**Background**

Gait laboratories and clinics need a powered ankle-foot prosthesis for below-knee wearers of up to 80 kg, so that they can study active push-off outside the treadmill room. We expect to build 25 a year. It is a premium research device, and function comes before cost. The maker is a small precision machine shop. It has no carbon-fibre lay-up, and the volume does not pay for moulds.

**Goals**

- The ankle moves 20° toe up and 25° toe down from an upright shin.
- It gives 120 N m at peak through the whole range and 43 N m continuously, and reaches 250°/s against 55 N m.
- One charge lasts 3,000 steps. The wearer swaps the energy supply by hand, without tools.
- Researchers can log the ankle's angle and the load in the shin.
- After a stop command or a power failure the ankle resists movement and does not swing free.

**Constraints**

- The top ends in a round 34 mm tube, which the prosthetist shortens and fits with a standard tube adapter. The tube's joint to the device holds 50 N m of twist.
- Overall height is at most 400 mm and width at most 75 mm. Nothing stands more than 130 mm behind the tube's axis, and the foot is at most 250 mm long.
- Mass is at most 2.8 kg, ready to walk.
- It survives 2,500 N on the end of the heel, 1,500 N on the ball, 1,500 N on the tip of the toe, and a 150 N forward knock high on the equipment.
- It must pass ISO 10328 for an 80 kg wearer before anyone walks on it.
- It is used indoors and on dry paths, with dust but no rain.

## Design

## What the wearer's weight does to the ankle

I put the ankle axis 45 mm above the floor and 12.5 mm behind the tube's axis. The foot is 225 mm long. The brief's loads then become these moments:

- Heel end: 2,500 N × 50.5 mm = 126 N m.
- Ball: 1,500 N × 130.5 mm = 196 N m.
- Toe tip: 1,500 N × 168.5 mm = 253 N m.

All exceed the drive's 120 N m, so the wearer sizes the load path, not the motor.

## Finding room for drive, spring and battery

| Choice | Option | Outcome |
|---|---|---|
| Drive | Motor across the ankle | 64 motor + 7.5 encoder + 20 gearhead = 91.5 mm, over the 75 mm width |
| | Motor beside a screw, with a belt | Saves height, which is not short; adds a belt and its bearings |
| | Motor, gearhead and screw in line behind the shin | Taken: a round body of 36 mm at most |
| Help for the motor | None | The motor alone must resist the shin's roll over the foot |
| | Spring in series | Lengthens the stack and softens control |
| | Spring in parallel | Taken: up to 30 N m without current |
| Battery | Beside the tube | 17 + 25 + two 2.5 mm walls = 47 mm on one side and 32 on the other, 79 mm in all |
| | Behind the tube, above the actuator | Taken |
| Foot leaves | Carbon-epoxy | Stores more energy, but needs lay-up and moulds |
| | Milled aluminium | Taken |

## From motor to crank

The screw pulls on two crank eyes behind the ankle. Its arm is 36.5 mm upright and shrinks to 33.3 mm at full toe down, so the peak takes 120 / 0.0333 = 3.6 kN. I choose a 12 × 4 mm ball screw and a 7:1 gearhead, and assume 81% efficiency:

- **Peak:** 3,600 × 0.004 / (2π × 7 × 0.81) = 0.40 N m at the motor. At 12 mN m/A that is 34 A, within the drive's 35 A.
- **Continuous:** 0.135 × 7 × 0.81 × 2π / 0.004 = 1.2 kN, or 44 N m upright but 40 N m at full toe down.
- **Speed:** the ratio upright is 2π × 36.5 / 4 × 7 = 401. Against 55 N m the motor draws 14 A and loses 1.1 V of 22.2 V, which leaves 251°/s.

With 1,500 N on the ball, the spring carries 9 N m and the screw (196 − 9) / 0.0365 = 5.1 kN. The screw is rated 6.6 kN static. A double-row angular contact bearing takes load both ways. The drive gives way at 0.42 × 401 / 0.81 = 208 N m, or 5.7 kN, so a load on the toe tip pushes the joint onto its toe-up stop.

The ankle shaft sees about 6 kN in the ball case: 3,000 N × 3.6 mm on each side, or 110 MPa in its 10 mm section. Flanged PTFE composite bushes let it run dry.

## A spring that works only while the shin leans forward

A 300 N/mm die spring stands in a can ahead of the ankle, preloaded to 600 N. Its plunger meets a roller 15 mm ahead of the axis. At 20° the lift is 5.2 mm and the force 2.15 kN, on a 14 mm arm: 30 N m. The spring is then squeezed by 19%. A slim telescopic strut in front holds only a light spring that takes up play.

## A foot from plate

The keel is 11 mm thick under the ankle block and 4.5 mm at the toe. With 1,500 N on the tip, the section at the block's front edge sees 1,500 × 140 / (42 × 11² / 6), about 250 MPa, half of 7075-T6's yield. The block's screws lie behind that edge. A second leaf forms the heel, with two rubber cushions between the leaves. I estimate 350 MPa in it at 2,500 N, still to be tested.

## Carrying the pull up to the tube

An open cage, 52 mm wide, spans the ankle. A ring and a slit clamp above it hold the tube. Two 6 mm plates carry the actuator's trunnions, with dowels to take the force. The tube's 2 mm wall sees 1,500 N × 156 mm = 234 N m, or 154 MPa.

## Pieces, materials and processes

At 25 a year the made pieces are cut from stock or printed, except the strut's coiled 304 spring and the FR4 controller board.

| Pieces | Material | Process and what it asks |
|---|---|---|
| Keel leaf, heel leaf | 7075-T6 | Milled to taper, rims rounded, painted |
| Cage, ankle block, foot plate, box bracket | 7075-T6 | Milled; cutter radii in inside corners |
| Actuator housing, clamp | 7075-T6 | Turned with collars, which are then milled |
| Spring can, glands, bearing cup | 7075-T6 | Turned |
| Base ring, pylon, caps, encoder shroud, strut sleeve | 6061-T6 | Turned |
| Ankle shaft, crank pins, cam pin, plunger | 16MnCr5 | Turned with stock, case-hardened, ground |
| Cam roller | 100Cr6 | Turned, hardened, ground |
| Nut carrier | 42CrMo4 | Milled |
| Actuator brackets, box base; rear arms; stays | 7075-T6; 6061-T6; 304 | Laser-cut flat, holes finished after |
| Heat plate | 5052-H32 | Laser-cut, one bend |
| Cushions, nut bumper | NBR | Laser-cut from sheet |
| Box, lid, door, encoder cover | PA12 | Powder-printed |
| Strut guide, barrel, eye | 420, 304, brass C360 | Turned from tube or bar |

Motor, gearhead, ball screw, bearing, bushes, die spring, servo drive, battery and sensors are bought.

## Power, signals and stopping

The pack holds 22.2 V × 0.85 Ah = 18.9 Wh, or 68,000 J. Push-off ends at 10% charge, so 61,000 J count, or 20 J for each of 3,000 steps. Six leads run down a bushed 9 mm duct in the box bracket: three motor phases, motor encoder, tube gauge and ankle encoder. Ties hold the last two to the frame.

Encoder and gauge measure the angle and the shin's fore-and-aft bending, but without an outlet researchers could not log them. A data socket with a dust cap therefore sits in the box's side, above the braking resistor. The controller board sends both readings through it and takes nothing in, so a logger cannot command the drive.

On a stop or power loss a relay puts the motor on a braking resistor. At 250°/s, 21 V through 0.62 ohm gives 34 A. That damps the joint but cannot hold it. A wearer could fall as it sinks, so the motor needs a brake that springs close and current opens, and that slips at about 0.3 N m: this holds 0.3 × 401 = 120 N m, yet lets a load on the toe tip reach the stop before the gearhead sees its 3 N m peak, if the joint moves slowly. At 250°/s the resistor adds 34 × 0.012 = 0.41 N m, which makes (0.3 + 0.41) × 7 = 5 N m. The brake costs length, mass and charge. Its size, its place on the motor's rear end, the spread of its slip and how it waits until the resistor has slowed the joint have to be worked out. The design still lacks this brake, and the stronger motor and the remedy for the gearhead named in the last table, and must have all three before release.

## Assembly and service

The foot and the actuator are built separately and joined by the crank pins. The cage slides over the actuator from the front, and the ankle shaft hinges it to the foot. Ring, clamp, tube, brackets and box follow, and the strut is pinned last. The crank pins, cam pin and ankle shaft have M3 threads for drawing them out. One thumb screw opens the battery door.

## Check against the brief

| Target | Verdict |
|---|---|
| 20° up, 25° down | Met; stops at 20.5° and 27°, with a rubber bumper from 25.6° |
| 120 N m through the range | To be tested: 34 A of the drive's 35 A at the worst place, if the efficiency is 81%. At 75% it is 36 A, and motor, drive, relay and pack must then bear more |
| 43 N m continuous | Missed at the ends: 44 upright, 40 at full toe down. The motor must give 0.135 × 43 / 40 × 0.81 / 0.75 = 0.16 N m continuously, to suffice even at 75% efficiency, and keep its 12 mN m/A for the speed's sake. It may grow longer and heavier |
| 250°/s against 55 N m | Missed on a part-spent pack: 251°/s at 22.2 V, but less as the pack sags. Question to the buyer: may the speed fall with the charge? If not, the pack needs a seventh cell and a larger bay, and the drive must bear 7 × 4.2 = 29.4 V and hold the ankle to 250°/s, as the relay bears no more |
| 3,000 steps | To be tested; I estimate 3,500 without the brake's current. That leaves 61,000 / 3,000 − 61,000 / 3,500 = 2.9 J a step for the brake, so at about a step a second it must stay open on 3 W, or the pack must grow |
| Swap without tools | Met: one thumb screw frees the door, and the pack slides off its connector |
| Angle and load logging | Met for the angle and the shin's bending, which the data socket gives out. The force along the shin is not measured; the buyer must say whether it is wanted, as it needs a second bridge |
| Resists after a stop | Missed in part: it damps but cannot hold, and sinks at roughly 100°/s under the wearer for want of the brake. The damping is to be tested: 34 A at 250°/s comes close to the relay's 35 A. A full pack of 25.2 V could drive the ankle to 300°/s, and a stop would then give 25.2 / 0.62 = 41 A, so the drive must hold it to 250°/s with six cells too |
| 34 mm tube | Met: 34 mm outside, and bare for 96 mm above the gauge |
| 50 N m twist | To be tested; estimated 55 N m at the loosest fit |
| 400 high, 75 wide, 130 behind, foot 250 | Met: 358, 66, 115 and 225 mm |
| 2.8 kg | To be weighed; the pieces add up to about 2.55 kg, which leaves 0.25 kg for the brake, a heavier motor and any stronger gearhead |
| Heel 2,500 N | To be tested |
| Ball 1,500 N | To be tested; the screw sees 5.1 kN of its 6.6 kN, but puts up to 5,100 × 0.004 / (2π) = 3.2 N m on the gearhead, over its 3 N m peak. That asks for a stronger gearhead, or a lower holding current that lets the joint go to its stop |
| Toe 1,500 N | To be tested: the keel is at half yield, but the drive gives way only at 5.7 kN, which puts up to 3.6 N m on the gearhead, and the stop takes the rest; the remedy for the ball must cover this too |
| 150 N knock | Bracket at about 110 MPa, under a quarter of its yield; printed box to be tested |
| ISO 10328 | To be tested before wear |
| Dry use | To be tested in dust: the screw's bearing is sealed and the nut has wipers, but the screw is bare and the box vented |
| Premium cost | Not costed |

The aluminium leaves store little energy. I accept that to keep the foot within the shop's means.

design.py (build123d, millimetres) builds the pieces and their assembly, and ends with product, the parts list, where each made piece names the folder of its shop programs. Its other words: bodies: what moves as one, the first standing still; joins: how the copies of a body hold; joints: a tree, each at 0 in the pose drawn; loops: pins that close a linkage; couples: gears, screws, belts and cables; followers: pushed along until they touch; springs: their two ends; cables: drawn only; order: each copy with the way it comes from, and how far; show: about six seconds of the product at work; carries: the load of its use; yearly: how many are made in a year; spec: the ratings, loads, sizes and flows of such a product; drives: what moves each axis; tools: tool points with their payload; balances: it walks, flies, swims or balances; unit: two parts of one bought reducer or screw. Part 1 of 4:

FILE: design.py
"""Powered ankle-foot prosthesis: a two-leaf foot, a truss cage, and an in-line ball screw actuator behind the shin."""
from math import acos, atan2, cos, degrees, dist, radians, sin, tan
from typing import NamedTuple

from build123d import *


# ---- Axes. Pairs are (x, z) in the side view; the pylon's axis is x = 0 ----
ANKLE = (-12.5, 45)
TOE_UP, TOE_DOWN, PEAK_TORQUE = 20, 25, 120  # degrees, degrees, N m
TRUNNION = (-52, 174)
STRUT_TOP = (36.5, 86.5)
FOOT_SLOPE = 6  # the keel falls toward the toe under the ankle block
# These three are (along, above) the keel, from the ankle axis
CRANK_PIN = (-36, -6)
CAM_PIN = (15, 1.5)
STRUT_FOOT = (122.5, 2)

# ---- Fits and threads ----
PITCH = {2: 0.4, 2.5: 0.45, 3: 0.5, 4: 0.7, 5: 0.8, 6: 1}
CLEAR = {2: 2.4, 2.5: 2.9, 3: 3.4, 4: 4.5, 5: 5.5, 6: 6.6}
FINE = 1  # pitch of the fine threads
SUNK = 2.24  # a countersink, in screw diameters
TIGHT = 0.02  # interference of a press fit
RUN = 0.04  # play of a shaft in its bush
END_PLAY = 0.1
LEAD_IN = 0.4
EDGE = 0.5  # chamfer on turned ends
DRILL_POINT = 0.3  # height of a 118 degree point, in diameters
PIVOT_D, PIVOT_SEAT, PIVOT_FLANGE, PIVOT_LONG = 10, 12, 18, 6  # flanged composite bush 10 x 12 x 7, seat H7
TRUNNION_D, TRUNNION_SEAT, TRUNNION_FLANGE = 12, 14, 20  # flanged composite bush 12 x 14 x 7, seat H7
PIN_D, PIN_SEAT = 8, 10  # wrapped composite bushes 8 x 10, seat H7
COLLAR_D, PIN_HEAD_D, PIN_HEAD_T = 8.5, 10.5, 0.8  # the cam pin is pressed in by a collar, up to its head
CROSS_PIN_D, CROSS_PIN_WALL, CROSS_PIN_LONG, CROSS_PIN_Y = 2, 0.4, 16, 8.5  # spring pin ISO 8752: it locks a crank pin in the carrier
BUSH_WALL, BUSH_BEND, BUSH_MOUTH = 1, 1.3, 0.6  # the seat's chamfer takes the bend under a bush's flange
DOWEL_D, SMALL_PIN_D, DOWEL_LONG = 4, 3, 12

# ---- Foot ----
# The keel tapers as its bending moment does. 1230 N on the toe's tip (the cyclic load of ISO 10328 for 80 kg) give 195 MPa, and 2500 N give 400 MPa.
KEEL_T, TAIL_T, TOE_T, LEAF_EDGE_R = 11, 7, 4.5, 1.8
HEEL_T, HEEL_END_T = 4, 4.5  # it grows to 6.4 under the cushions: a strike on its end gives 140 MPa for each kN
KEEL_DROP = 17  # ankle axis to the keel's upper face
TAIL_X, TAIL_KNEE_X, INSTEP_X, TOE_X = -54, -36, 40, 159
HEEL_X, HEEL_FLAT_X, HEEL_END_X = -66, -42, 136
INSTEP_SLOPE, TOE_FALL, TOE_SPRING, HEEL_SLOPE, ARCH_SLOPE = 10, 3.5, 1, 4.5, 6.5
TAIL_KNEE_R, INSTEP_R, BALL_R, HEEL_R, ARCH_R = 30, 200, 150, 100, 100
TAIL_HALF, TAIL_R, HEEL_HALF, HEEL_CUP_R = 23, 10, 20, 19.5
NOTCH_END_X, NOTCH_HALF, NOTCH_R = -32, 7, 3  # the ball screw's tip dips into the keel's tail
WAIST, BALL = (45, 20.5, 220), (112, 33, 90)  # corners in plan, of both leaves and of the keel alone: x, half width, radius
TOE_TAPER, TOE_R, HEEL_END_HALF, HEEL_END_R = 24, 18, 28, 25
SOLE_BOLT_SLOPES, SOLE_BOLT_Y = (-5.5, -1.5), 10  # on the ball's arc, where the keel is wide and bends least
SOLE_BOLT_D, SOLE_BOLT_LONG, SOLE_BOLT_TAPPED = 4, 8, 5.1  # they end blind in the keel, and share 730 N of pull in a hard landing
CUSHION_X, CUSHION_T, CUSHION_RAKE = (-51, -20), 12, 5  # a pad under each prong of the tail, its rear face raked forward
PLATE_T, PLATE_HALF, PLATE_RISE = 5, 17, 3
PLATE_LIFT, PLATE_KNEE, PLATE_DIP, PLATE_DIP_R, PLATE_TIP, PLATE_TIP_R = 48, (86, -9), (102, -4.5), 6, (129.5, -1), 2.5
PLATE_EAR_R, PLATE_EAR_LONG, PLATE_EAR_HALF, PLATE_SLOT = 4, 16, 8, (115.5, 128.5)
PLATE_POCKETS, POCKET_HALF = [(52, 84, -13.5), (72, 100, -12)], 14  # (from, to, ceiling): hollow underneath where it only holds the strut
PLATE_SCREWS = [(37.5, -13), (44.5, -13)]  # they anchor a foot cover, and end in the plate
BLOCK_REAR, BLOCK_FRONT, BLOCK_STEP = -17, 30, -5
BLOCK_BOSS_R, CAM_R, CAM_HALF = 9.5, 6.5, 13
CHEEK_INNER, CHEEK_T, CRANK_EYE_R, CRANK_NECK, CRANK_NECK_R = 10.5, 6, 10, (-25, 17.8), 16  # the crank's two eyes take the screw's pull at every step
ROLLER_D, ROLLER_W, ROLLER_ROOM, SLOT_R = 14, 10, (1.5, 0.7), 2.2  # its slot clears it (at the ends, below)
TOE_UP_STOP, STOP_HALF = 20.5, 7  # the block's nose lands flat on the spring can's gland
REAR_BOLT_X, FRONT_BOLT, FOOT_DOWEL_Y = -10, (8.2, 9.5), 11  # all far behind the block's front edge, where the keel bends most
FOOT_DOWEL_LONG, FOOT_DOWEL_DEEP = 20, 7
LOCK_Y, FLAT_DEEP, FLAT_WIDE = 15.5, 0.5, 6  # the shaft's set screw and its flat
MAGNET_D, MAGNET_T, MAGNET_PROUD = 6, 2.5, 1.5  # it stands clear of the steel
CORNER_R = 3.5  # inside corners of milled outlines

# ---- Cage ----
CAGE_REAR, CAGE_FRONT, CAGE_HALF, CAGE_SIDE = -57, 25, 26, 6
DECK_Z, DECK_T, SHELF_Z, SHELF_T, SILL_Z = 123, 7, 78, 9, 90
POST_W, BAR_W, TIP_R, KNEE_Z, KNEE_R, TOP_R, EDGE_R = 7, 8, 9, 77, 6, 2.5, 1.5
VEE_FLOOR, VEE_R = 53.5, 12
STOP_ROOT, STOP_TIP, STOP_R = (-37.5, 60), (-48, 52), 3.5
STOP_BOSS, STOP_BOSS_R = (-31, 63.5), 3.5  # across the bar from each stop lug, a round boss stands into the V's window
BOSS_D, BOSS_H, CLAMP_PCD, CLAMP_DOWEL_X = 28, 10, 15, 10.5
DECK_SLOT, SHELF_SLOT = (-48, 18.5), (-42, 13)  # (x of the round end, half width), open to the rear
EAR_X, EAR_SCREWS = (-44, -24), [(-39, 128), (-29, 128)]
FORK_HALF, FORK_R, FORK_HEEL_X, FORK_SLOT_X = 6, 3.5, 30, 32
ENCODER_SCREWS = [(-26.3, 51), (0.5, 52.3)]
ENCODER_D, ENCODER_T, ENCODER_GAP, COVER_T = 14, 3, 1, 5.5

# ---- Parallel spring: a die spring ISO 10243, 300 N/mm; 20 degrees toe up squeeze it by 19%, which it bears 2 million times ----
DIE_OD, DIE_ID, DIE_FREE, DIE_FITTED, DIE_BORE = 25, 12.5, 38, 36, 25.3
SHIM_OD, SHIM_ID, SHIM_T = 24, 17, 1  # DIN 988, the spring's steel seat; it is picked from 0.2 to 1.8 to suit the spring's free length, for 600 N +-30
GLAND_D, GLAND_T, GLAND_THREAD, GLAND_RELIEF, GLAND_NECK, GLAND_FLANGE_T, GLAND_HOLES = 27, 6, 7, 1.6, 1.5, 2, 21
STEM_D, STEM_SEAT = 12, 14  # wrapped composite bush 12 x 14 x 8, seat H7
CAN_X, CAN_D, CAN_THREAD, CAN_FLANGE, CAN_FLANGE_T = 2.5, 28.5, 30, 33, 5
CAN_BELOW, CAN_ABOVE, CAN_DOME_R = 18, 32, 6
SEAM_Z, SEAM_W, SEAM_DEEP = 22, 0.6, 0.3  # a fine seam runs round it under the dome
PLUNGER_FLANGE_T, PLUNGER_TIP_D, PLUNGER_TIP_LONG, PLUNGER_HOLLOW, PLUNGER_ROOM = 3, 10, 2.5, 7, 6  # the toe-up stop comes at a lift of 5.3

# ---- Shin ----
RING_D, RING_STEP_D, RING_STEP_H, RING_H = 54, 48, 14, 25.5
RING_BORE = 40  # hollow above its step
GAUGE_Z, GAUGE_LONG, GAUGE_T, GAUGE_ARC = 247, 12, 0.8, 70  # on the pylon's far side, above the clamp, where only the wearer's load passes
SOCKET_Y, SOCKET_D, PLUG_THREAD, PLUG_NOSE, PLUG_D, PLUG_LONG = 21.5, 7, 5, 4, 6.5, 16  # circular connector M5 x 0.5; its plug passes the cable bush
CLAMP_Z = DECK_Z + RING_H
CLAMP_TOP, CLAMP_STEP, CLAMP_FLOOR = 225, 184, 160
CLAMP_LOW_D, CLAMP_HIGH_D, CLAMP_RIM_D, CLAMP_RIM_H, CLAMP_CHAMFER, CLAMP_TOP_R = 44, 40, 46, 2, 2, 1.8
CLAMP_SPIGOT = 15
LUG_REAR, LOWER_LUG_REAR, LUG_HALF, LUG_R, LUG_ROOT_R = -35, -33.5, 18.5, 3, 7.5
UPPER_LUG, LOWER_LUG = (195, 212), (162, 182)
PINCH_BOLT, PINCH_REAR, PINCH_HALF, PINCH_TOP = (-27, 217), -33, 8, 223
SLIT_W, SAW_D, SAW_END = 1.5, 80, (-45, 221)
SLIT_HOLE_D, SLIT_HOLE_Z = 8, 189  # the slit parts the whole upper lug, and ends in this hole between the lugs
PYLON_D, PYLON_WALL, PYLON_CHAMFER, PYLON_TOP = 34, 2, 0.6, 357  # 34 mm tube, for standard tube adapters
CAP_T, CAP_PLUG, CAP_SEAT_D, CAP_TIGHT = 2, 6, 30.5, 0.07
CAP_HOLLOW = 27

# ---- Rear frame ----
BRACKET_T, ARM_T, STAY_T = 6, 5, 3
UPPER_NODE, LOWER_NODE, NODE_R = (-27, 206), (-26.5, 176), 6.5
UPPER_DOWEL, LOWER_DOWEL = (-19.5, 204), (-26.5, 167)  # they take the actuator's force
KNUCKLE, KNUCKLE_R, KNUCKLE_DOWEL, KNUCKLE_DOWEL_R = (-77, 204), 6, (-75, 211.5), 4
TRUNNION_R, TRUSS_R, TRUSS_REAR_NOTCH, TRUSS_FRONT_NOTCH = 11, 2.5, (-66, 181.5), (-35, 186)
TRUSS_WINDOW = [(-72, 206), (-52, 184.5), (-35, 205)]
ARM_TOP, ARM_ELBOW, ARM_R = (-63.5, 174), (-63.5, 153), 4
STAY_ENDS, STAY_R = [(ARM_TOP[0], 160), (-32, 140)], 3
POST_X, POST_LONG, POST_HALF, POST_ELBOW_Z, FLANGE_T, FLANGE_HALF = -87, 12, 7.5, 217, 6, 14.5
POST_CHEEK_Z, POST_CHEEK_HALF = 234, 9  # a raised cheek on each side ends in a round
DUCT_D, DUCT_MOUTH_Z, BASE_SCREW_Y = 9, 221, 10.25
LINER_BORE, LINER_LONG, LINER_FLANGE = 8, 30, 11  # the cable bush
TIE_W, TIE_T, TIE_Z, TIE_ON_STAY = 2.5, 1, 104, 12

# ---- Battery box, measured from the middle of its underside ----
BOX_X, BOX_Z = -88, 249
BOX_LONG, BOX_WIDE, BOX_HIGH, BOX_R, BOX_CHAMFER = 38, 54, 108, 2, 1.8
BOX_WALL, BOX_SIDE, BOX_FLOOR = 2, 2.5, 6.5
PANEL_MARGIN, PANEL_H = 4, 1  # the raised panel on its roof
BASE_T, BASE_HOLES = 4, (25, 40)  # a plate let into the underside
VENT_H, VENT_PITCH, VENT_MARGIN, VENT_BANKS = 1.5, 4.8, 6, [(100, 10), (40, 7)]  # (top slot, slots)
LID_SCREW_Y, LID_SCREW_Z, LID_BOSS, LID_PLAY, LID_TOP = 20.5, (16, 27.5), 8, 0.25, 32  # the lid shuts the electronics' bay
BAY_Z, BAY_SHELF_X, BAY_SHELF_T = 45.5, 6, 2  # the battery's bay lies above it, on a shelf
DOOR_GAP, TONGUE, THUMB_Z = 2, (1.5, 30, 1.3), 39.5  # the door's tongue (thick, wide, high) goes up into the roof
BATTERY, SUPPLY_V = (25, 48, 59), 22.2
CONTACTS, CONTACTS_Z, CONTACTS_HOLES = (14, 10, 10), 92, 15  # the pack slides onto this blade connector
PAD, PAD_FITTED = (10, 30, 1.5), 1  # foam on the door
BOARD, BOARD_Z, BOARD_HOLES = (42, 42, 1.6), 58.5, (35, 35)
DRIVE, DRIVE_Z, DRIVE_HOLES, SINK_T = (32, 28, 10), 23, (27, 23), 4
DRIVE_SOCKETS = [(-10.5, -5.5), (-4, 3), (5.5, 10.5)]  # along its upper edge: motor encoder, controller, relay coil
HEAT_T, HEAT_FOOT_X, HEAT_SCREW = 2, 8, (10.5, 10)  # a bent plate leads the drive's heat into the base, and so into the frame
RELAY, RELAY_X = (12, 14, 15), -8
RESISTOR, RESISTOR_AT, RESISTOR_TAPPED = (12, 12, 26), (-2, 18), 6  # the braking resistor stands on the base, which takes its heat
STANDOFF_D, STANDOFF_H, RIB = 6, 3, (2, 4)
BUTTON_D, BUTTON_Y, BUTTON_Z, GUARD_R, GUARD_T, GUARD_H = 8, 8, 18, 7.5, 1.5, 6  # a wall round both buttons keeps knocks off them
DATA, DATA_DEEP, DATA_PAD = (-2, 37), 9, 5.75  # the data socket's (x, z) in the box's far side, where a pad closes the vents round it

# ---- Actuator, measured along its axis from the trunnion ----
CAP_SEAT_S, HOUSING_TOP, HOUSING_BELLY = 49.5, 30, -46
MOTOR_CAP_D, HOUSING_D, HOUSING_LOW_D = 25, 33, 36
YOKE_HALF, YOKE_LONG, YOKE_H, YOKE_R = LUG_HALF - BUSH_WALL - END_PLAY, 33.6, 20, 3
ROOT_R = 1  # fillet at a trunnion's root: 165 MPa there at 120 N m, and 125 at a level step
WASHER_D, WASHER_T = 14, 0.8  # large washer M4: it shuts the mouth of a trunnion's bush
MOTOR_CAP_KEY, MOTOR_CAP_PLUG, CAP_THREAD, CAP_PITCH, CAP_RELIEF = 4, 3.2, 23, 0.5, 1.3
KEY_DEEP, KEY_DRILLED = 3, 4  # the key's socket is blind, so that no water reaches the encoder
MOTOR_D, MOTOR_LONG, MOTOR_PLAY, GEARHEAD_LONG, GEAR_RATIO = 30, 64, 0.05, 20, 7  # the motor lies in heat paste
MOTOR_ENCODER_D, MOTOR_ENCODER_LONG, PORT_S = 22, 7.5, 34  # its leads leave to the rear, above the housing
GEAR_FACE, BULKHEAD_T, GEAR_PILOT, GEAR_PCD, GEAR_SUNK = -46, 4, 18.5, 25, (4.7, 2.7)
HEX_AF, HEX_LONG, SOCKET_DEEP = 5, 14, 13  # the gearhead's shaft stands in the screw's end
COUPLING_D, COUPLING_BORE, COUPLING_T, COUPLING_SLIT = 20, 8, 6, 0.8  # a collar clamps that end, which is slit, on the hexagon
COUPLING_ROOM, COUPLING_ROOM_D, COUPLING_GAP = 10.5, 30, 0.3  # between bulkhead and bearing
COUPLING_SCREW_Y, COUPLING_SEAT_X, ACCESS_THREAD = 6.8, -2.5, 6  # its screw is reached through a plugged hole in the housing's rear
BEARING_ID, BEARING_OD, BEARING_W = 10, 30, 14  # double-row angular contact bearing 3200
CUP_SEAT, CUP_LIP, CUP_LIP_D = 32, 2.5, 25
LOCK_D, LOCK_T, LOCK_PITCH = 18, 4, 0.75  # lock nut KM0
PULL_GLAND_D, PULL_FLANGE_T, PULL_FLOOR_T, PULL_RECESS, PULL_FLATS = 33, 2.5, 2.9, 27, 34  # the actuator's gland
PULL_GAP, PULL_RIM = 0.3, 0.4  # its flange stays off the housing, and its rim clamps the bearing's outer ring
CUP_SCREW_S, CUP_SCREW_BEARING, CUP_SCREW_LONG, WAFER_HEAD = -69.5, -65, 2.5, (4.5, 0.8)  # it keeps the bearing's cup from turning with the gland
GREASE_S, GREASE_BEARING, GREASE_PLUG_LONG, SEAL = 19, -75, 1.5, (5, 2.2, 0.3)  # the motor's heat paste is pressed in here
SCREW_D, SCREW_LEAD, SCREW_TIP, SCREW_COLLAR, SCREW_WAY = 12, 4, -136.5, (13.5, 3), 13
NUT_D, NUT_LONG, NOSE_D, NOSE_LONG = 24, 22, 17, 6
BUMPER_D, BUMPER_BORE, BUMPER_T = 23, 14, 2  # it meets the gland at 25.6 degrees, the cage's lugs meet the keel at 27: the toe-down stop
CARRIER_LONG, CARRIER_HIGH, CARRIER_BRIDGE, CARRIER_R, CLEVIS_R = 21, 14, 3, 1.5, 8  # a clevis on each side holds its crank pin at both ends

# ---- Strut ----
SLEEVE_D, SLEEVE_LONG, SLEEVE_TAIL, SLEEVE_BORE, STRUT_EDGE = 8, 34, 3.5, 5.8, 0.3
BARREL_D, BARREL_BORE, BARREL_LONG, BARREL_EDGE = 5, 4.1, 60, 0.2  # at the toe-up stop the strut is 2 from closed
GUIDE_D, GUIDE_BORE, GUIDE_LONG, GUIDE_SEAT, GUIDE_GRIP = 4, 3.2, 63, 2.5, 3  # hardened; 10 of it stay in the barrel at full toe down
EYE_D, EYE_SEAT, EYE_SOCKET = 6.5, 2.2, 4
SPRING_OD, SPRING_WIRE, SPRING_COILS, SPRING_FREE = 3, 0.3, 150, 140


# ---- Sizes that follow from the others ----
def step(start, angle, length):
    return (start[0] + length * cos(radians(angle)), start[1] + length * sin(radians(angle)))


def heading(a, b):
    return degrees(atan2(b[1] - a[1], b[0] - a[0]))


def meet(a, angle_a, b, angle_b):
    """Where two lines cross."""
    return step(a, angle_a, dist(a, b) * sin(radians(angle_b - heading(a, b))) / sin(radians(angle_b - angle_a)))


def on_keel(along, above):
    return step(step(ANKLE, -FOOT_SLOPE, along), 90 - FOOT_SLOPE, above)


def at_x(point, angle, x):
    return meet(point, angle, (x, point[1] + 1), 90)


CRANK, CAM, STRUT_LOW = on_keel(*CRANK_PIN), on_keel(*CAM_PIN), on_keel(*STRUT_FOOT)
ACTUATOR_LONG, ACTUATOR_LEAN = dist(CRANK, TRUNNION), heading(CRANK, TRUNNION) - 90
STRUT_LONG, STRUT_LEAN = dist(STRUT_LOW, STRUT_TOP), heading(STRUT_LOW, STRUT_TOP) - 90
CAGE_INNER = CAGE_HALF - CAGE_SIDE
BLOCK_HALF, BLOCK_BASE = CAGE_INNER - BUSH_WALL - END_PLAY, PLATE_T - KEEL_DROP
CHEEK_OUT, FORK_GAP = CHEEK_INNER + CHEEK_T, EYE_D + 2 * END_PLAY
BRACKET_OUT, SPIGOT_R = LUG_HALF + BRACKET_T, (BOSS_D - RUN) / 2
MOTOR_FACE = GEAR_FACE + GEARHEAD_LONG
BULKHEAD = GEAR_FACE - BULKHEAD_T
COUPLING_S = BULKHEAD - COUPLING_GAP - COUPLING_T / 2
BEARING_TOP = BULKHEAD - COUPLING_ROOM
BEARING_LOW, CUP_TOP = BEARING_TOP - BEARING_W, BEARING_TOP + CUP_LIP
HOUSING_END = BEARING_LOW - GLAND_T + PULL_GAP
PLUNGER_Z, STOP_Z = SHELF_Z - CAN_BELOW + GLAND_T, SHELF_Z - CAN_BELOW - GLAND_FLANGE_T
PLUNGER_REACH = PLUNGER_Z - CAM[1] - ROLLER_D / 2
STRUT_SPRING_LONG = STRUT_LONG - GUIDE_SEAT - EYE_SEAT
BOX_INNER = BOX_WIDE / 2 - BOX_SIDE
LID_X, STANDOFF_X = BOX_WALL - BOX_LONG / 2, BOX_LONG / 2 - BOX_WALL - STANDOFF_H
BATTERY_STOP = LID_X + PAD_FITTED + BATTERY[0]
BOX_ROOF, HEAT_X = BOX_HIGH - BOX_SIDE, BOX_LONG / 2 - BOX_WALL - LID_PLAY

# The leaves meet on the keel's flat underside, which runs into the ball's arc
KEEL_UNDER = -KEEL_DROP - KEEL_T
BALL_CENTRE = meet(on_keel(0, KEEL_UNDER + BALL_R), -FOOT_SLOPE, (0, HEEL_T + BALL_R), 0)


def ball_line(angle, below=0):
    return step(BALL_CENTRE, angle - 90, BALL_R + below), angle


def in_keel(point):
    """The (along, above) of a point of the side view."""
    return step((0, 0), heading(ANKLE, point) + FOOT_SLOPE, dist(ANKLE, point))


def xyz(point, y=0):
    return (point[0], y, point[1])


FOOT = Pos(xyz(ANKLE)) * Rot(0, FOOT_SLOPE, 0)
ACTUATOR = Pos(xyz(TRUNNION)) * Rot(0, -ACTUATOR_LEAN, 0)
STRUT = Pos(xyz(STRUT_LOW)) * Rot(0, -STRUT_LEAN, 0)
BOX = Pos(BOX_X, 0, BOX_Z)
SIDES = (-1, 1)
UP, DOWN, FORE, AFT = (0, 0, 1), (0, 0, -1), (1, 0, 0), (-1, 0, 0)


# ---- Sketches and holes ----
def chain(arcs):
    """A face from (start, middle, end) arcs, joined by straight lines."""
    edges = []
    for (start, middle, end), following in zip(arcs, arcs[1:] + arcs[:1]):
        if dist(start, end) > 1e-6:
            edges.append(Edge.make_three_point_arc(start, middle, end))
        if dist(end, following[0]) > 1e-6:
            edges.append(Edge.make_line(end, following[0]))
    face = Face(Wire(edges))
    return face if face.normal_at().Z > 0 else -face


def rounded_corners(corners):
    arcs = []
    for k, (x, y, *radius) in enumerate(corners):
        radius = abs(radius[0]) if radius else 0
        before, after = heading(corners[k - 1], (x, y)), heading((x, y), corners[(k + 1) % len(corners)])
        turn = (after - before + 180) % 360 - 180
        back, square = radius * tan(radians(abs(turn) / 2)), 90 if turn > 0 else -90
        start = step((x, y), before, -back)
        middle = step(step(start, before + square, radius), before + turn / 2 - square, radius)
        arcs.append((start, middle, step((x, y), after, back)))
    return arcs


def outline(*corners):
    """A polygon of corners (x, y) or (x, y, radius)."""
    return chain(rounded_corners(corners))


def tangent(a, b):
    """The outward normal of the line that runs from circle a to circle b."""
    return heading(a, b) - degrees(acos((a[2] - b[2]) / dist(a[:2], b[:2])))


def belt(*circles):
    """The outline that runs anticlockwise round circles (x, y, radius); a negative radius is hollow."""
    arcs = []
    for k, circle in enumerate(circles):
        first, last = tangent(circles[k - 1], circle), tangent(circle, circles[(k + 1) % len(circles)])
        sweep = (last - first) % 360 - 360 * (circle[2] < 0)
        arcs.append(tuple(step(circle, first + share * sweep, circle[2]) for share in (0, 0.5, 1)))
    return chain(arcs)


def bar(a, b, radius):
    return belt((*a, radius), (*b, radius))


def blended(faces, radius):
    """The union of faces, with a radius in each hollow corner."""
    with BuildSketch() as sketch:
        add(faces)
        hollow = []
        for vertex in sketch.vertices():
            ways = [e.tangent_at(0) if (e @ 0 - vertex.center()).length < 1e-4 else -e.tangent_at(1) for e in sketch.edges() if any((v.center() - vertex.center()).length < 1e-4 for v in e.vertices())]
            if len(ways) == 2 and (ways[0] + ways[1]).length > 0.2 and not sketch.face().is_inside(vertex.center() + (ways[0] + ways[1]) * 0.05):
                hollow.append(vertex)
        fillet(hollow, radius)
    return sketch.sketch


def across(face, half, mode=Mode.ADD, y=0):
    """Extrudes a side view to both sides of y."""
    return extrude(Plane.XZ.offset(-y) * face, half, both=True, mode=mode)


def upright(face, low, high, mode=Mode.ADD):
    return extrude(Plane.XY.offset(low) * face, high - low, dir=UP, mode=mode)


def turned(profile, mode=Mode.ADD):
    """Revolves corners (radius, z) about Z."""
    return revolve(Plane.XZ * outline(*profile), Axis.Z, mode=mode)


def rectangle(x0, x1, y0, y1, radius=0):
    return outline((x0, y0, radius), (x1, y0, radius), (x1, y1, radius), (x0, y1, radius))


def tube_profile(outer, inner, low, high, chamfer=0.0):
    if not chamfer:
        return [(inner / 2, low), (outer / 2, low), (outer / 2, high), (inner / 2, high)]
    return [(inner / 2, low), (outer / 2 - chamfer, low), (outer / 2, low + chamfer), (outer / 2, high - chamfer), (outer / 2 - chamfer, high), (inner / 2, high)]


class Bore(NamedTuple):
    """A hole from its mouth inward. kind: drill, ream, tap or flat; mouth: the diameter of its chamfer."""

    at: tuple
    way: tuple
    d: float
    depth: float
    kind: str = "drill"
    blind: bool = False
    mouth: float = 0
    fine: bool = False

    @property
    def pitch(self):
        return FINE if self.fine else PITCH[self.d]

    @property
    def pilot(self):
        """The drill's diameter."""
        return round({"tap": lambda: self.d - self.pitch, "ream": lambda: round(self.d * 2) / 2 - (0.25 if self.d > 13 else 0.2)}.get(self.kind, lambda: self.d)(), 2)

    @property
    def pilot_depth(self):
        return self.depth + self.blind * {"tap": lambda: 2 * self.pitch, "ream": lambda: 1}.get(self.kind, lambda: 0)()

    def profile(self):
        radius, sunk = self.d / 2, max(self.mouth - self.d, 0) / 2
        points = [(0, 0), (radius + sunk, 0)] + [(radius, sunk)] * (sunk > 0)
        points.append((radius, self.depth))
        if self.pilot_depth > self.depth:
            points += [(self.pilot / 2, self.depth), (self.pilot / 2, self.pilot_depth)]
        return points + [(0, self.pilot_depth + DRILL_POINT * self.pilot * (self.blind and self.kind != "flat"))]


def drill(bores):
    for bore in bores:
        add(Plane(bore.at, z_dir=bore.way) * Solid.revolve(Plane.XZ * outline(*bore.profile()), 360, Axis.Z), mode=Mode.SUBTRACT)


def square(x, y):
    return [(i * x / 2, j * y / 2) for i in SIDES for j in SIDES]


def bolt_circle(d):
    return [step((0, 0), angle, d / 2) for angle in (45, 135, 225, 315)]


# ---- Foot ----
def forefoot(below, end_x):
    """The corners of a face that lies so far below the keel's underside: round the ball, and on to its end."""
    return [(*meet(*ball_line(-FOOT_SLOPE, below), *ball_line(TOE_SPRING, below)), BALL_R + below), (*at_x(*ball_line(TOE_SPRING, below), end_x), 0)]


def keel_side():
    """In (along, above): it lies within one flat plate."""
    tail, instep = [at_x(on_keel(0, -KEEL_DROP), -FOOT_SLOPE, x) for x in (TAIL_X - 2, INSTEP_X)]
    under = [(*step(tail, -90, TAIL_T), 0), (*at_x(*ball_line(-FOOT_SLOPE), TAIL_KNEE_X), TAIL_KNEE_R), *forefoot(0, TOE_X + 2)]
    toe = step(under[-1], 90, TOE_T)
    upper = [(*toe, 0), (*meet(instep, -INSTEP_SLOPE, toe, -TOE_FALL), BALL_R), (*instep, INSTEP_R), (*tail, 0)]
    return outline(*[(*in_keel((x, z)), radius) for x, z, radius in under + upper])


HEEL_TOP = ((HEEL_X - 2, HEEL_END_T), HEEL_SLOPE)


def heel_side():
    sole = [(HEEL_X - 2, 0), (HEEL_FLAT_X, 0, HEEL_R), (*meet((HEEL_FLAT_X, 0), ARCH_SLOPE, *ball_line(-FOOT_SLOPE, HEEL_T)), ARCH_R), *forefoot(HEEL_T, HEEL_END_X + 2)]
    return outline(*sole, *forefoot(0, HEEL_END_X + 2)[::-1], (*meet(*HEEL_TOP, *ball_line(-FOOT_SLOPE)), ARCH_R), HEEL_TOP[0])


def leaf_plan(*half):
    return outline(*[(x, -y, radius) for x, y, radius in half], *half[::-1])


def keel_plan():
    notch = [(NOTCH_END_X, NOTCH_HALF, NOTCH_HALF), (TAIL_X, NOTCH_HALF, NOTCH_R)]
    corners = [*notch, (TAIL_X, TAIL_HALF, TAIL_R), WAIST, BALL, (*at_x(BALL[:2], -TOE_TAPER, TOE_X), TOE_R)]
    middle = on_keel(0, KEEL_UNDER + KEEL_T / 2)
    return leaf_plan(*[(in_keel(at_x(middle, -FOOT_SLOPE, x))[0], y, radius) for x, y, radius in corners])


def heel_plan():
    return leaf_plan((HEEL_X, HEEL_HALF, HEEL_CUP_R), WAIST, (HEEL_END_X, HEEL_END_HALF, HEEL_END_R))


KEEL_UP = xyz(step((0, 0), 90 - FOOT_SLOPE, 1))
FOOT_BOLTS = [(REAR_BOLT_X, 0)] + [(FRONT_BOLT[0], side * FRONT_BOLT[1]) for side in SIDES]
FOOT_DOWELS = [(REAR_BOLT_X, side * FOOT_DOWEL_Y) for side in SIDES]


def sole_bolts(below):
    """Where each bolt's axis lies so far below the keel's underside, its y, and its slope."""
    return [(ball_line(slope, below)[0], side * SOLE_BOLT_Y, slope) for slope in SOLE_BOLT_SLOPES for side in SIDES]


KEEL_BORES = [
    *[Bore((*at, KEEL_UNDER), UP, CLEAR[6], KEEL_T) for at in FOOT_BOLTS],
    *[Bore((*at, KEEL_UNDER), UP, DOWEL_D + TIGHT, KEEL_T, "ream") for at in FOOT_DOWELS],
    *[Bore(xyz(in_keel(at), y), xyz(step((0, 0), 90 + slope + FOOT_SLOPE, 1)), SOLE_BOLT_D, SOLE_BOLT_TAPPED, "tap", blind=True) for at, y, slope in sole_bolts(0)],
]
HEEL_BORES = [Bore(xyz(at, y), xyz(step((0, 0), 90 + slope, 1)), CLEAR[SOLE_BOLT_D], HEEL_T + END_PLAY, mouth=SUNK * SOLE_BOLT_D) for at, y, slope in sole_bolts(HEEL_T)]


def leaf_blank(side_view, plan):
    with BuildPart() as blank:
        across(side_view, BALL[1])
        extrude(plan, ANKLE[1], both=True, mode=Mode.INTERSECT)
    return blank.part


def leaf_rim(part, side):
    """The edges round its upper or lower face."""
    edges = [edge for face in part.faces() if side * face.normal_at().Z > 0.9 for edge in face.edges()]
    return [edge for edge in edges if edges.count(edge) == 1]


def leaf(side_view, plan, bores):
    with BuildPart() as spring:
        add(leaf_blank(side_view, plan))
        fillet([edge for side in SIDES for edge in leaf_rim(spring.part, side)], LEAF_EDGE_R)
        drill(bores)
    return spring.part


def make_keel_leaf():
    return leaf(keel_side(), keel_plan(), KEEL_BORES)


def make_heel_leaf():
    return leaf(heel_side(), heel_plan(), HEEL_BORES)


def make_heel_cushion():
    heel = [step(at_x(*HEEL_TOP, x), -90, HEEL_T / 2) for x in CUSHION_X]
    keel = [at_x(*ball_line(-FOOT_SLOPE, -KEEL_T / 2), x) for x in (CUSHION_X[1], CUSHION_X[0] + CUSHION_RAKE)]
    with BuildPart() as cushion:
        upright(outline(*heel, *keel), 0, CUSHION_T)
        for side_view in (heel_side(), Pos(ANKLE) * Rot(0, 0, -FOOT_SLOPE) * keel_side()):
            upright(side_view, 0, CUSHION_T, Mode.SUBTRACT)
    return cushion.part


PLATE_BORES = [
    *[Bore((*at, BLOCK_BASE), DOWN, CLEAR[6], PLATE_T) for at in FOOT_BOLTS],
    *[Bore((*at, BLOCK_BASE), DOWN, 3, PLATE_T, "tap") for at in PLATE_SCREWS],
    *[Bore((*at, BLOCK_BASE), DOWN, DOWEL_D + TIGHT, PLATE_T, "ream", mouth=DOWEL_D + 2 * LEAD_IN) for at in FOOT_DOWELS],
    Bore(xyz(STRUT_FOOT, -PLATE_EAR_HALF), (0, 1, 0), SMALL_PIN_D - TIGHT, 2 * PLATE_EAR_HALF, "ream", mouth=SMALL_PIN_D + 2 * STRUT_EDGE),
]


def plate_side(ears):
    tip, dip = (*PLATE_TIP, PLATE_TIP_R), (*PLATE_DIP, -PLATE_DIP_R)
    ramp = tangent(tip, dip) - 90
    elbow = meet(step(PLATE_TIP, ramp - 90, PLATE_TIP_R), ramp, (PLATE_LIFT, -KEEL_DROP), PLATE_RISE)
    root = step(step(PLATE_TIP, ramp, -PLATE_EAR_LONG), ramp + 90, PLATE_TIP_R + CORNER_R)
    plate = [dip, (*PLATE_KNEE, 0), (PLATE_LIFT, BLOCK_BASE, 0), (BLOCK_REAR, BLOCK_BASE, 0), (BLOCK_REAR, -KEEL_DROP, 0), (PLATE_LIFT, -KEEL_DROP, 0), (*elbow, 0), tip]
    return belt(*plate, (*STRUT_FOOT, PLATE_EAR_R), (*root, -CORNER_R)) if ears else belt(*plate)


def plate_slot():
    return rectangle(*PLATE_SLOT, -SLEEVE_D / 2 - END_PLAY, SLEEVE_D / 2 + END_PLAY, 2.2)


def plate_pockets():
    return [(rectangle(start, end, -POCKET_HALF, POCKET_HALF, CORNER_R + 2), ceiling) for start, end, ceiling in PLATE_POCKETS]


def make_foot_plate():
    with BuildPart() as plate:
        across(plate_side(ears=False), PLATE_HALF)
        across(plate_side(ears=True), PLATE_EAR_HALF)
        upright(plate_slot(), -KEEL_DROP, KEEL_DROP, Mode.SUBTRACT)
        for pocket, ceiling in plate_pockets():
            upright(pocket, -KEEL_DROP, ceiling, Mode.SUBTRACT)
        drill(PLATE_BORES)
    return plate.part


def lead_ins(at, d, y, size=LEAD_IN):
    """Chamfers at both mouths of a bore that runs across."""
    return [Bore(xyz(at, side * y), (0, -side, 0), d, size, "chamfer", mouth=d + 2 * size) for side in SIDES]


BLOCK_BORES = [
    Bore((0, -BLOCK_HALF, 0), (0, 1, 0), PIVOT_D, 2 * BLOCK_HALF, "ream"),
    Bore(xyz(CRANK_PIN, -CHEEK_OUT), (0, 1, 0), PIN_SEAT, 2 * CHEEK_OUT, "ream"),
    Bore(xyz(CAM_PIN, -CAM_HALF), (0, 1, 0), PIN_D, 2 * CAM_HALF, "ream"),
    Bore(xyz(CAM_PIN, -CAM_HALF), (0, 1, 0), COLLAR_D, CAM_HALF, "ream", mouth=COLLAR_D + 2 * LEAD_IN),
    *lead_ins((0, 0), PIVOT_D, BLOCK_HALF),
    *lead_ins(CRANK_PIN, PIN_SEAT, CHEEK_OUT),
    *[Bore((*at, BLOCK_BASE), UP, 6, depth, "tap", blind=True) for at, depth in zip(FOOT_BOLTS, (11, 8, 8))],
    *[Bore((*at, BLOCK_BASE), UP, DOWEL_D - TIGHT, FOOT_DOWEL_DEEP, "ream", blind=True, mouth=DOWEL_D + 2 * LEAD_IN) for at in FOOT_DOWELS],
    Bore((BLOCK_BOSS_R, LOCK_Y, 0), AFT, 4, BLOCK_BOSS_R - PIVOT_D / 2 + 1, "tap"),
]
SLOT_ENDS, SLOT_FLOOR = [CAM_PIN[0] + side * (ROLLER_D / 2 + ROLLER_ROOM[0]) for side in SIDES], CAM_PIN[1] - ROLLER_D / 2 - ROLLER_ROOM[1]
ANKLE_BOSS, CAM_BOSS = (0, 0, BLOCK_BOSS_R), (*CAM_PIN, CAM_R)
EAR_LINE = (step(CAM_PIN, tangent(CAM_BOSS, ANKLE_BOSS), CAM_R), tangent(CAM_BOSS, ANKLE_BOSS) - 90)
STOP_SLOPE = FOOT_SLOPE - TOE_UP_STOP  # at the stop the nose's pad lies level, as high as the gland's face
STOP_LINE = (step((0, 0), 90 + STOP_SLOPE, STOP_Z - ANKLE[1]), STOP_SLOPE)


def block_layers():
    """Its side views and their half widths: the body, the roller's ears, and the nose that stops the ankle."""
    crank = [ANKLE_BOSS, (*CRANK_NECK, -CRANK_NECK_R), (*CRANK_PIN, CRANK_EYE_R), (BLOCK_REAR, BLOCK_BASE - CRANK_NECK_R, -CRANK_NECK_R), (0, BLOCK_BASE, 0)]
    base = outline((BLOCK_REAR, BLOCK_BASE), (BLOCK_FRONT, BLOCK_BASE), (BLOCK_FRONT, BLOCK_STEP, EDGE_R), (BLOCK_REAR, BLOCK_STEP))
    ears = belt(*crank, (CAM_PIN[0] + CAM_R, BLOCK_BASE, 0), CAM_BOSS)
    nose = belt(*crank, (BLOCK_FRONT, BLOCK_BASE, 0), (*at_x(*STOP_LINE, BLOCK_FRONT), 0), (*meet(*STOP_LINE, *EAR_LINE), 0))
    return [(blended([base, belt(*crank)], CORNER_R), BLOCK_HALF), (blended([base, ears], CORNER_R), CAM_HALF), (nose, STOP_HALF)]


def carrier_room():
    """Between the crank's cheeks, and outside each."""
    rear, radius = 2 * CRANK_PIN[0], CORNER_R + 2
    return [rectangle(rear, BLOCK_REAR + 1, -CHEEK_INNER, CHEEK_INNER, radius)] + [rectangle(rear, BLOCK_REAR, side * CHEEK_OUT, side * 2 * BLOCK_HALF, radius) for side in SIDES]


def roller_slot():
    return rectangle(*SLOT_ENDS, -ROLLER_W / 2 - END_PLAY, ROLLER_W / 2 + END_PLAY, SLOT_R)


def make_ankle_block():
    with BuildPart() as block:
        for side_view, half in block_layers():
            across(side_view, half)
        for room in carrier_room():
            upright(room, -KEEL_DROP, KEEL_DROP, Mode.SUBTRACT)
        upright(roller_slot(), SLOT_FLOOR, KEEL_DROP, Mode.SUBTRACT)
        drill(BLOCK_BORES)
    return block.part


SHAFT_D, SHAFT_END = PIVOT_D - RUN / 2, CAGE_HALF - MAGNET_PROUD
MAGNET_SEAT = [(MAGNET_D / 2 + TIGHT, SHAFT_END), (MAGNET_D / 2 + TIGHT, CAGE_HALF - MAGNET_T, EDGE), (0, CAGE_HALF - MAGNET_T)]
PULLER_THREAD = Bore((0, 0, -CAGE_HALF), UP, 3, 6, "tap", blind=True)


def make_ankle_shaft():
    with BuildPart() as shaft:
        turned(tube_profile(SHAFT_D, 0, -CAGE_HALF, SHAFT_END, EDGE)[:-1] + MAGNET_SEAT)
        upright(rectangle(PIVOT_D / 2 - FLAT_DEEP, PIVOT_D, -PIVOT_D, PIVOT_D), LOCK_Y - FLAT_WIDE / 2, LOCK_Y + FLAT_WIDE / 2, Mode.SUBTRACT)
        drill([PULLER_THREAD])
    return shaft.part


JOURNAL_D = PIN_D - RUN / 2
CRANK_PIN_LONG, CROSS_PIN_DEEP = BLOCK_HALF - SCREW_WAY / 2, BLOCK_HALF - CROSS_PIN_Y
CRANK_PIN_BORES = [PULLER_THREAD._replace(at=(0, 0, 0)), Bore((JOURNAL_D / 2, 0, CROSS_PIN_DEEP), AFT, CROSS_PIN_D, JOURNAL_D)]


def make_crank_pin():  # it ends flush with the carrier, 1.1 from the cage; an M3 screw turns it into line and draws it out
    with BuildPart() as pin:
        turned(tube_profile(JOURNAL_D, 0, 0, CRANK_PIN_LONG, STRUT_EDGE))
        drill(CRANK_PIN_BORES)
    return pin.part


CAM_PIN_LONG, CAM_PIN_COLLAR = 2 * CAM_HALF, CAM_HALF - ROLLER_W / 2 - END_PLAY  # under the head, whose underside is z = 0
CAM_PIN_PROFILE = [(JOURNAL_D / 2 - LEAD_IN, CAM_PIN_LONG), (JOURNAL_D / 2, CAM_PIN_LONG - LEAD_IN), (JOURNAL_D / 2, CAM_PIN_COLLAR), ((COLLAR_D + TIGHT) / 2, CAM_PIN_COLLAR - LEAD_IN),
                   ((COLLAR_D + TIGHT) / 2, 0), (PIN_HEAD_D / 2, 0), (PIN_HEAD_D / 2, -PIN_HEAD_T)]
CAM_PIN_PULLER = PULLER_THREAD._replace(at=(0, 0, -PIN_HEAD_T))


def make_cam_pin():  # an M3 screw draws it out
    with BuildPart() as pin:
        turned([(0, CAM_PIN_LONG), *CAM_PIN_PROFILE, (0, -PIN_HEAD_T)])
        drill([CAM_PIN_PULLER])
    return pin.part


def make_cam_roller():
    with BuildPart() as roller:
        turned(tube_profile(ROLLER_D, PIN_SEAT, 0, ROLLER_W, EDGE))
        drill([Bore((0, 0, ROLLER_W), DOWN, PIN_SEAT, LEAD_IN, "chamfer", mouth=PIN_SEAT + 2 * LEAD_IN)])
    return roller.part


# ---- Cage ----
CLAMP_BOLTS = bolt_circle(CLAMP_PCD)
CLAMP_DOWELS = [(side * CLAMP_DOWEL_X, 0) for side in SIDES]
BUSH_MOUTHS = [Bore(xyz(ANKLE, side * CAGE_INNER), (0, side, 0), PIVOT_SEAT, BUSH_MOUTH, "chamfer", mouth=PIVOT_SEAT + 2 * BUSH_MOUTH) for side in SIDES]
CAGE_BORES = [
    Bore(xyz(ANKLE, -CAGE_HALF), (0, 1, 0), PIVOT_SEAT, 2 * CAGE_HALF, "ream"),
    Bore(xyz(STRUT_TOP, -FORK_HALF), (0, 1, 0), SMALL_PIN_D - TIGHT, 2 * FORK_HALF, "ream", mouth=SMALL_PIN_D + 2 * STRUT_EDGE),
    *[Bore((*at, DECK_Z + BOSS_H), DOWN, DOWEL_D - TIGHT, DOWEL_LONG / 2, "ream", blind=True, mouth=DOWEL_D + 2 * LEAD_IN) for at in CLAMP_DOWELS],
    *[Bore(xyz(at, CAGE_HALF), (0, -1, 0), 2.5, CAGE_SIDE, "tap") for at in ENCODER_SCREWS],
    *[Bore(xyz(at, side * BRACKET_OUT), (0, -side, 0), 4, BRACKET_OUT - DECK_SLOT[1], "tap") for at in EAR_SCREWS for side in SIDES],
    *[Bore((x, y, DECK_Z + BOSS_H), DOWN, 5, BOSS_H, "tap", blind=True) for x, y in CLAMP_BOLTS],
    Bore((CAN_X, 0, SHELF_Z), UP, CAN_THREAD, SILL_Z - SHELF_Z, "tap", fine=True),
]


def rear_slot(end_x, half):
    return bar((2 * CAGE_REAR, 0), (end_x, 0), half)


REAR_KNEE, CAGE_TIP, FRONT_KNEE = (CAGE_REAR + KNEE_R, KNEE_Z, KNEE_R), (*ANKLE, TIP_R), (CAGE_FRONT - KNEE_R, KNEE_Z, KNEE_R)


def cage_side():
    frame = belt((CAGE_REAR + TOP_R, DECK_Z - TOP_R, TOP_R), REAR_KNEE, CAGE_TIP, FRONT_KNEE, (CAGE_FRONT - TOP_R, DECK_Z - TOP_R, TOP_R))
    return blended([frame, bar(STOP_ROOT, STOP_TIP, STOP_R)], CORNER_R)


def side_window():
    return rectangle(CAGE_REAR + POST_W, CAGE_FRONT - POST_W, SHELF_Z + SHELF_T, DECK_Z - DECK_T, CORNER_R)


def vee_window():
    rear, front = [(step(ANKLE, normal, TIP_R - BAR_W), normal + 90) for normal in (tangent(REAR_KNEE, CAGE_TIP), tangent(CAGE_TIP, FRONT_KNEE))]
    with BuildSketch() as window:
        add(outline(*[(*meet(*line, (0, z), 0), radius) for line, z, radius in ((rear, SHELF_Z, CORNER_R), (rear, VEE_FLOOR, VEE_R), (front, VEE_FLOOR, VEE_R), (front, SHELF_Z, CORNER_R))]))
        with Locations(STOP_BOSS):
            Circle(STOP_BOSS_R, mode=Mode.SUBTRACT)
        fillet(window.vertices().sort_by_distance((*STOP_BOSS, 0))[:2], CORNER_R)
    return window.sketch


def end_window(sill):
    return rectangle(-CAGE_INNER, CAGE_INNER, sill, DECK_Z - DECK_T, CORNER_R)


def channel():
    return rectangle(2 * CAGE_REAR, 2 * CAGE_FRONT, -CAGE_INNER, CAGE_INNER)


def ear_plan(side):
    return rectangle(*EAR_X, side * DECK_SLOT[1], side * BRACKET_OUT, 1)


def fork_side():
    return belt((CAGE_FRONT - 1, SHELF_Z, 0), (FORK_HEEL_X, SHELF_Z, 0), (*STRUT_TOP, FORK_R), (CAGE_FRONT - 1, SILL_Z, 0))


def make_cage():
    with BuildPart() as cage:
        across(cage_side(), CAGE_HALF)
        across(side_window(), CAGE_HALF, Mode.SUBTRACT)
        across(vee_window(), CAGE_HALF, Mode.SUBTRACT)
        fillet([edge for edge in cage.edges() if abs(edge.center().Y) > CAGE_HALF - 0.01], EDGE_R)
        upright(channel(), 0, SHELF_Z, Mode.SUBTRACT)  # between the two V sides
        extrude(Plane.YZ * end_window(SILL_Z), 2 * CAGE_FRONT, mode=Mode.SUBTRACT)
        extrude(Plane.YZ * end_window(SHELF_Z + SHELF_T), 2 * CAGE_REAR, mode=Mode.SUBTRACT)
        upright(rear_slot(*DECK_SLOT), SILL_Z, DECK_Z, Mode.SUBTRACT)
        upright(rear_slot(*SHELF_SLOT), SHELF_Z, SILL_Z, Mode.SUBTRACT)
        turned([(0, DECK_Z), (SPIGOT_R, DECK_Z), (SPIGOT_R, DECK_Z + BOSS_H - LEAD_IN), (SPIGOT_R - LEAD_IN, DECK_Z + BOSS_H), (0, DECK_Z + BOSS_H)])
        for side in SIDES:
            upright(ear_plan(side), DECK_Z, DECK_Z + BOSS_H)
        across(fork_side(), FORK_HALF)
        upright(rectangle(FORK_SLOT_X, 2 * CAGE_FRONT, -FORK_GAP / 2, FORK_GAP / 2), SHELF_Z, SILL_Z, Mode.SUBTRACT)
        drill(CAGE_BORES + BUSH_MOUTHS)
    return cage.part

def make_encoder_cover():
    with BuildPart() as cover:
        upright(belt((*ENCODER_SCREWS[0], 3.5), (*ANKLE, TIP_R), (*ENCODER_SCREWS[1], 3.5), (ANKLE[0], VEE_FLOOR + 1, 1)), 0, COVER_T)
        drill([Bore((*ANKLE, COVER_T), DOWN, ENCODER_D + 0.2, ENCODER_GAP + ENCODER_T, "flat", blind=True)])
        drill([Bore((*at, COVER_T), DOWN, CLEAR[2.5], COVER_T) for at in ENCODER_SCREWS])
        drill([Bore((*ANKLE, COVER_T - ENCODER_GAP - ENCODER_T / 2), (0, 1, 0), 2.6, 2 * TIP_R)])
    return cover.part


# ---- Parallel spring ----
def gland_seat(end):
    """From a mouth at z = end upward: the gland's thread, its run-out, and the spring's bore."""
    core = (GLAND_D - FINE) / 2
    return [(GLAND_D / 2, end), (GLAND_D / 2, end + GLAND_THREAD), (core, end + GLAND_THREAD), (core, end + GLAND_THREAD + 2), (DIE_BORE / 2, end + GLAND_THREAD + 2.5)]


CAN_CEILING = GLAND_T - CAN_BELOW + PLUNGER_FLANGE_T + DIE_FITTED + SHIM_T
CAN_OUTSIDE = [(0, CAN_ABOVE), (CAN_D / 2, CAN_ABOVE, CAN_DOME_R), (CAN_D / 2, SHELF_T), (CAN_THREAD / 2, SHELF_T - 0.75), (CAN_THREAD / 2, 2), (CAN_D / 2, 2), (CAN_D / 2, 0),
               (CAN_FLANGE / 2, 0), (CAN_FLANGE / 2, -CAN_FLANGE_T), (CAN_THREAD / 2, -CAN_FLANGE_T), (CAN_THREAD / 2, 0.5 - CAN_BELOW), (CAN_THREAD / 2 - 0.5, -CAN_BELOW)]
CAN_INSIDE = gland_seat(-CAN_BELOW) + [(DIE_BORE / 2, CAN_CEILING), (0, CAN_CEILING)]
CAN_BORES = [Bore((*step((0, 0), angle, CAN_FLANGE / 2), -CAN_FLANGE_T / 2), (*step((0, 0), angle, -1), 0), 3, 2, blind=True) for angle in (0, 90, 180, 270)]  # for a hook spanner


def make_spring_can():
    with BuildPart() as can:
        turned(CAN_OUTSIDE + CAN_INSIDE)
        turned(tube_profile(CAN_FLANGE, CAN_D - 2 * SEAM_DEEP, SEAM_Z, SEAM_Z + SEAM_W), Mode.SUBTRACT)
        drill(CAN_BORES)
    return can.part


def gland_outside(d, flange_d, flange_t):
    """From the plug's end to the flange, whose upper face is z = 0."""
    return [(d / 2 - EDGE, GLAND_T), (d / 2, GLAND_T - EDGE), (d / 2, 0), (flange_d / 2, 0), (flange_d / 2, -flange_t)]


def gland_body(d, flange_d, flange_t, inside):
    with BuildPart() as body:
        turned(gland_outside(d, flange_d, flange_t) + inside)
        turned(tube_profile(flange_d, d - GLAND_NECK, 0, GLAND_RELIEF), Mode.SUBTRACT)
    return body.part


GLAND_SIZES = (GLAND_D, CAN_THREAD, GLAND_FLANGE_T)
GLAND_INSIDE = [(STEM_SEAT / 2 + LEAD_IN, -GLAND_FLANGE_T), (STEM_SEAT / 2, LEAD_IN - GLAND_FLANGE_T), (STEM_SEAT / 2, GLAND_T)]
GLAND_BORES = [Bore((0, side * GLAND_HOLES / 2, -GLAND_FLANGE_T), UP, 3, 2, blind=True) for side in SIDES]  # for a pin spanner


def make_gland():
    with BuildPart() as gland:
        add(gland_body(*GLAND_SIZES, GLAND_INSIDE))
        drill(GLAND_BORES)
    return gland.part


PLUNGER_TOP, STEM_R = PLUNGER_FLANGE_T + DIE_FITTED + SHIM_T - PLUNGER_ROOM, (STEM_D - RUN) / 2
PLUNGER_PROFILE = [(0, -PLUNGER_REACH), (PLUNGER_TIP_D / 2 - 0.3, -PLUNGER_REACH), (PLUNGER_TIP_D / 2, 0.3 - PLUNGER_REACH), (PLUNGER_TIP_D / 2, PLUNGER_TIP_LONG - 1 - PLUNGER_REACH),
                   (STEM_R, PLUNGER_TIP_LONG - PLUNGER_REACH), (STEM_R, 0), (DIE_OD / 2 - 0.25, 0), (DIE_OD / 2 - 0.25, PLUNGER_FLANGE_T), (STEM_R, PLUNGER_FLANGE_T),
                   (STEM_R, PLUNGER_TOP - EDGE), (STEM_R - EDGE, PLUNGER_TOP), (0, PLUNGER_TOP)]
PLUNGER_BORE = Bore((0, 0, PLUNGER_TOP), DOWN, PLUNGER_HOLLOW, PLUNGER_TOP - PLUNGER_FLANGE_T - 2, blind=True)  # its upper stem only guides the spring


def wheel_relief(shoulder, way):
    """The undercut at a ground stem's shoulder, from the stem toward the shoulder."""
    return [(STEM_R, shoulder + 2 * way), (STEM_R - EDGE, shoulder + 0.8 * way, EDGE), (STEM_R - EDGE, shoulder, EDGE)]


def make_plunger():
    with BuildPart() as plunger:
        turned(PLUNGER_PROFILE[:5] + wheel_relief(0, -1) + PLUNGER_PROFILE[6:8] + wheel_relief(PLUNGER_FLANGE_T, 1)[::-1] + PLUNGER_PROFILE[9:])
        drill([PLUNGER_BORE])
    return plunger.part


# ---- Shin ----
RING_OUTSIDE = [(RING_STEP_D / 2 - 0.5, RING_H), (RING_STEP_D / 2, RING_H - 0.5), (RING_STEP_D / 2, RING_STEP_H), (RING_D / 2 - 0.5, RING_STEP_H), (RING_D / 2, RING_STEP_H - 0.5), (RING_D / 2, 1.5), (RING_D / 2 - 1.5, 0)]
RING_INSIDE = [(BOSS_D / 2 + 0.6, 0), (BOSS_D / 2, 0.6), (BOSS_D / 2, RING_STEP_H), (RING_BORE / 2, RING_STEP_H), (RING_BORE / 2, RING_H - LEAD_IN), (RING_BORE / 2 + LEAD_IN, RING_H)]


def make_base_ring():
    with BuildPart() as ring:
        turned(RING_OUTSIDE + RING_INSIDE)
    return ring.part


CLAMP_OUTSIDE = [(PYLON_D / 2 + 1, CLAMP_TOP), (CLAMP_HIGH_D / 2, CLAMP_TOP, CLAMP_TOP_R), (CLAMP_HIGH_D / 2, CLAMP_STEP + CLAMP_CHAMFER), (CLAMP_LOW_D / 2, CLAMP_STEP),
                 (CLAMP_LOW_D / 2, CLAMP_Z + CLAMP_RIM_H + 1), (CLAMP_RIM_D / 2, CLAMP_Z + CLAMP_RIM_H), (CLAMP_RIM_D / 2, CLAMP_Z), (SPIGOT_R, CLAMP_Z),
                 (SPIGOT_R, CLAMP_Z - CLAMP_SPIGOT + 0.6), (SPIGOT_R - 0.6, CLAMP_Z - CLAMP_SPIGOT), (0, CLAMP_Z - CLAMP_SPIGOT)]
CLAMP_INSIDE = [(0, CLAMP_FLOOR), ((PYLON_D + RUN) / 2, CLAMP_FLOOR), ((PYLON_D + RUN) / 2, CLAMP_TOP - 0.6), ((PYLON_D + RUN) / 2 + 0.6, CLAMP_TOP)]
CLAMP_BORES = [
    *[Bore((x, y, CLAMP_Z - CLAMP_SPIGOT), UP, CLEAR[5], CLAMP_FLOOR - CLAMP_Z + CLAMP_SPIGOT) for x, y in CLAMP_BOLTS],
    *[Bore((*at, CLAMP_Z - CLAMP_SPIGOT), UP, DOWEL_D + TIGHT, DOWEL_LONG / 2, "ream", blind=True, mouth=DOWEL_D + 2 * LEAD_IN) for at in CLAMP_DOWELS],
    *[Bore(xyz(at, side * LUG_HALF), (0, -side, 0), 6, 11.5, "tap", blind=True) for at in (UPPER_NODE, LOWER_NODE) for side in SIDES],
    *[Bore(xyz(at, side * LUG_HALF), (0, -side, 0), DOWEL_D - TIGHT, DOWEL_LONG - BRACKET_T, "ream", blind=True, mouth=DOWEL_D + 2 * LEAD_IN) for at in (UPPER_DOWEL, LOWER_DOWEL) for side in SIDES],
    Bore(xyz(PINCH_BOLT, -PINCH_HALF), (0, 1, 0), CLEAR[5], PINCH_HALF),
    Bore(xyz(PINCH_BOLT, PINCH_HALF), (0, -1, 0), 5, PINCH_HALF, "tap"),
]
SLIT_HOLE = Bore((-CLAMP_LOW_D / 2, 0, SLIT_HOLE_Z), FORE, SLIT_HOLE_D, (CLAMP_LOW_D - PYLON_D) / 2 + 1)


def lug_outline(d, rear=LUG_REAR, half=LUG_HALF):
    lug = outline((rear, -half, LUG_R), (0, -half), (0, half), (rear, half, LUG_R))
    return blended([Face(Wire.make_circle(d / 2)), lug], LUG_ROOT_R)


def make_clamp():
    with BuildPart() as clamp:
        turned(CLAMP_OUTSIDE + [(0, CLAMP_TOP)])
        upright(lug_outline(CLAMP_HIGH_D, PINCH_REAR, PINCH_HALF), UPPER_LUG[1], PINCH_TOP)
        upright(lug_outline(CLAMP_HIGH_D), *UPPER_LUG)
        upright(lug_outline(CLAMP_LOW_D, LOWER_LUG_REAR), *LOWER_LUG)
        turned(CLAMP_INSIDE + [(0, CLAMP_TOP)], Mode.SUBTRACT)
        across(bar(SAW_END, (SAW_END[0], CLAMP_TOP + SAW_D), SAW_D / 2), SLIT_W / 2, Mode.SUBTRACT)
        drill([*CLAMP_BORES, SLIT_HOLE])
    return clamp.part


PYLON_LONG, PYLON_BORE = PYLON_TOP - CAP_T - CLAMP_FLOOR, PYLON_D - 2 * PYLON_WALL
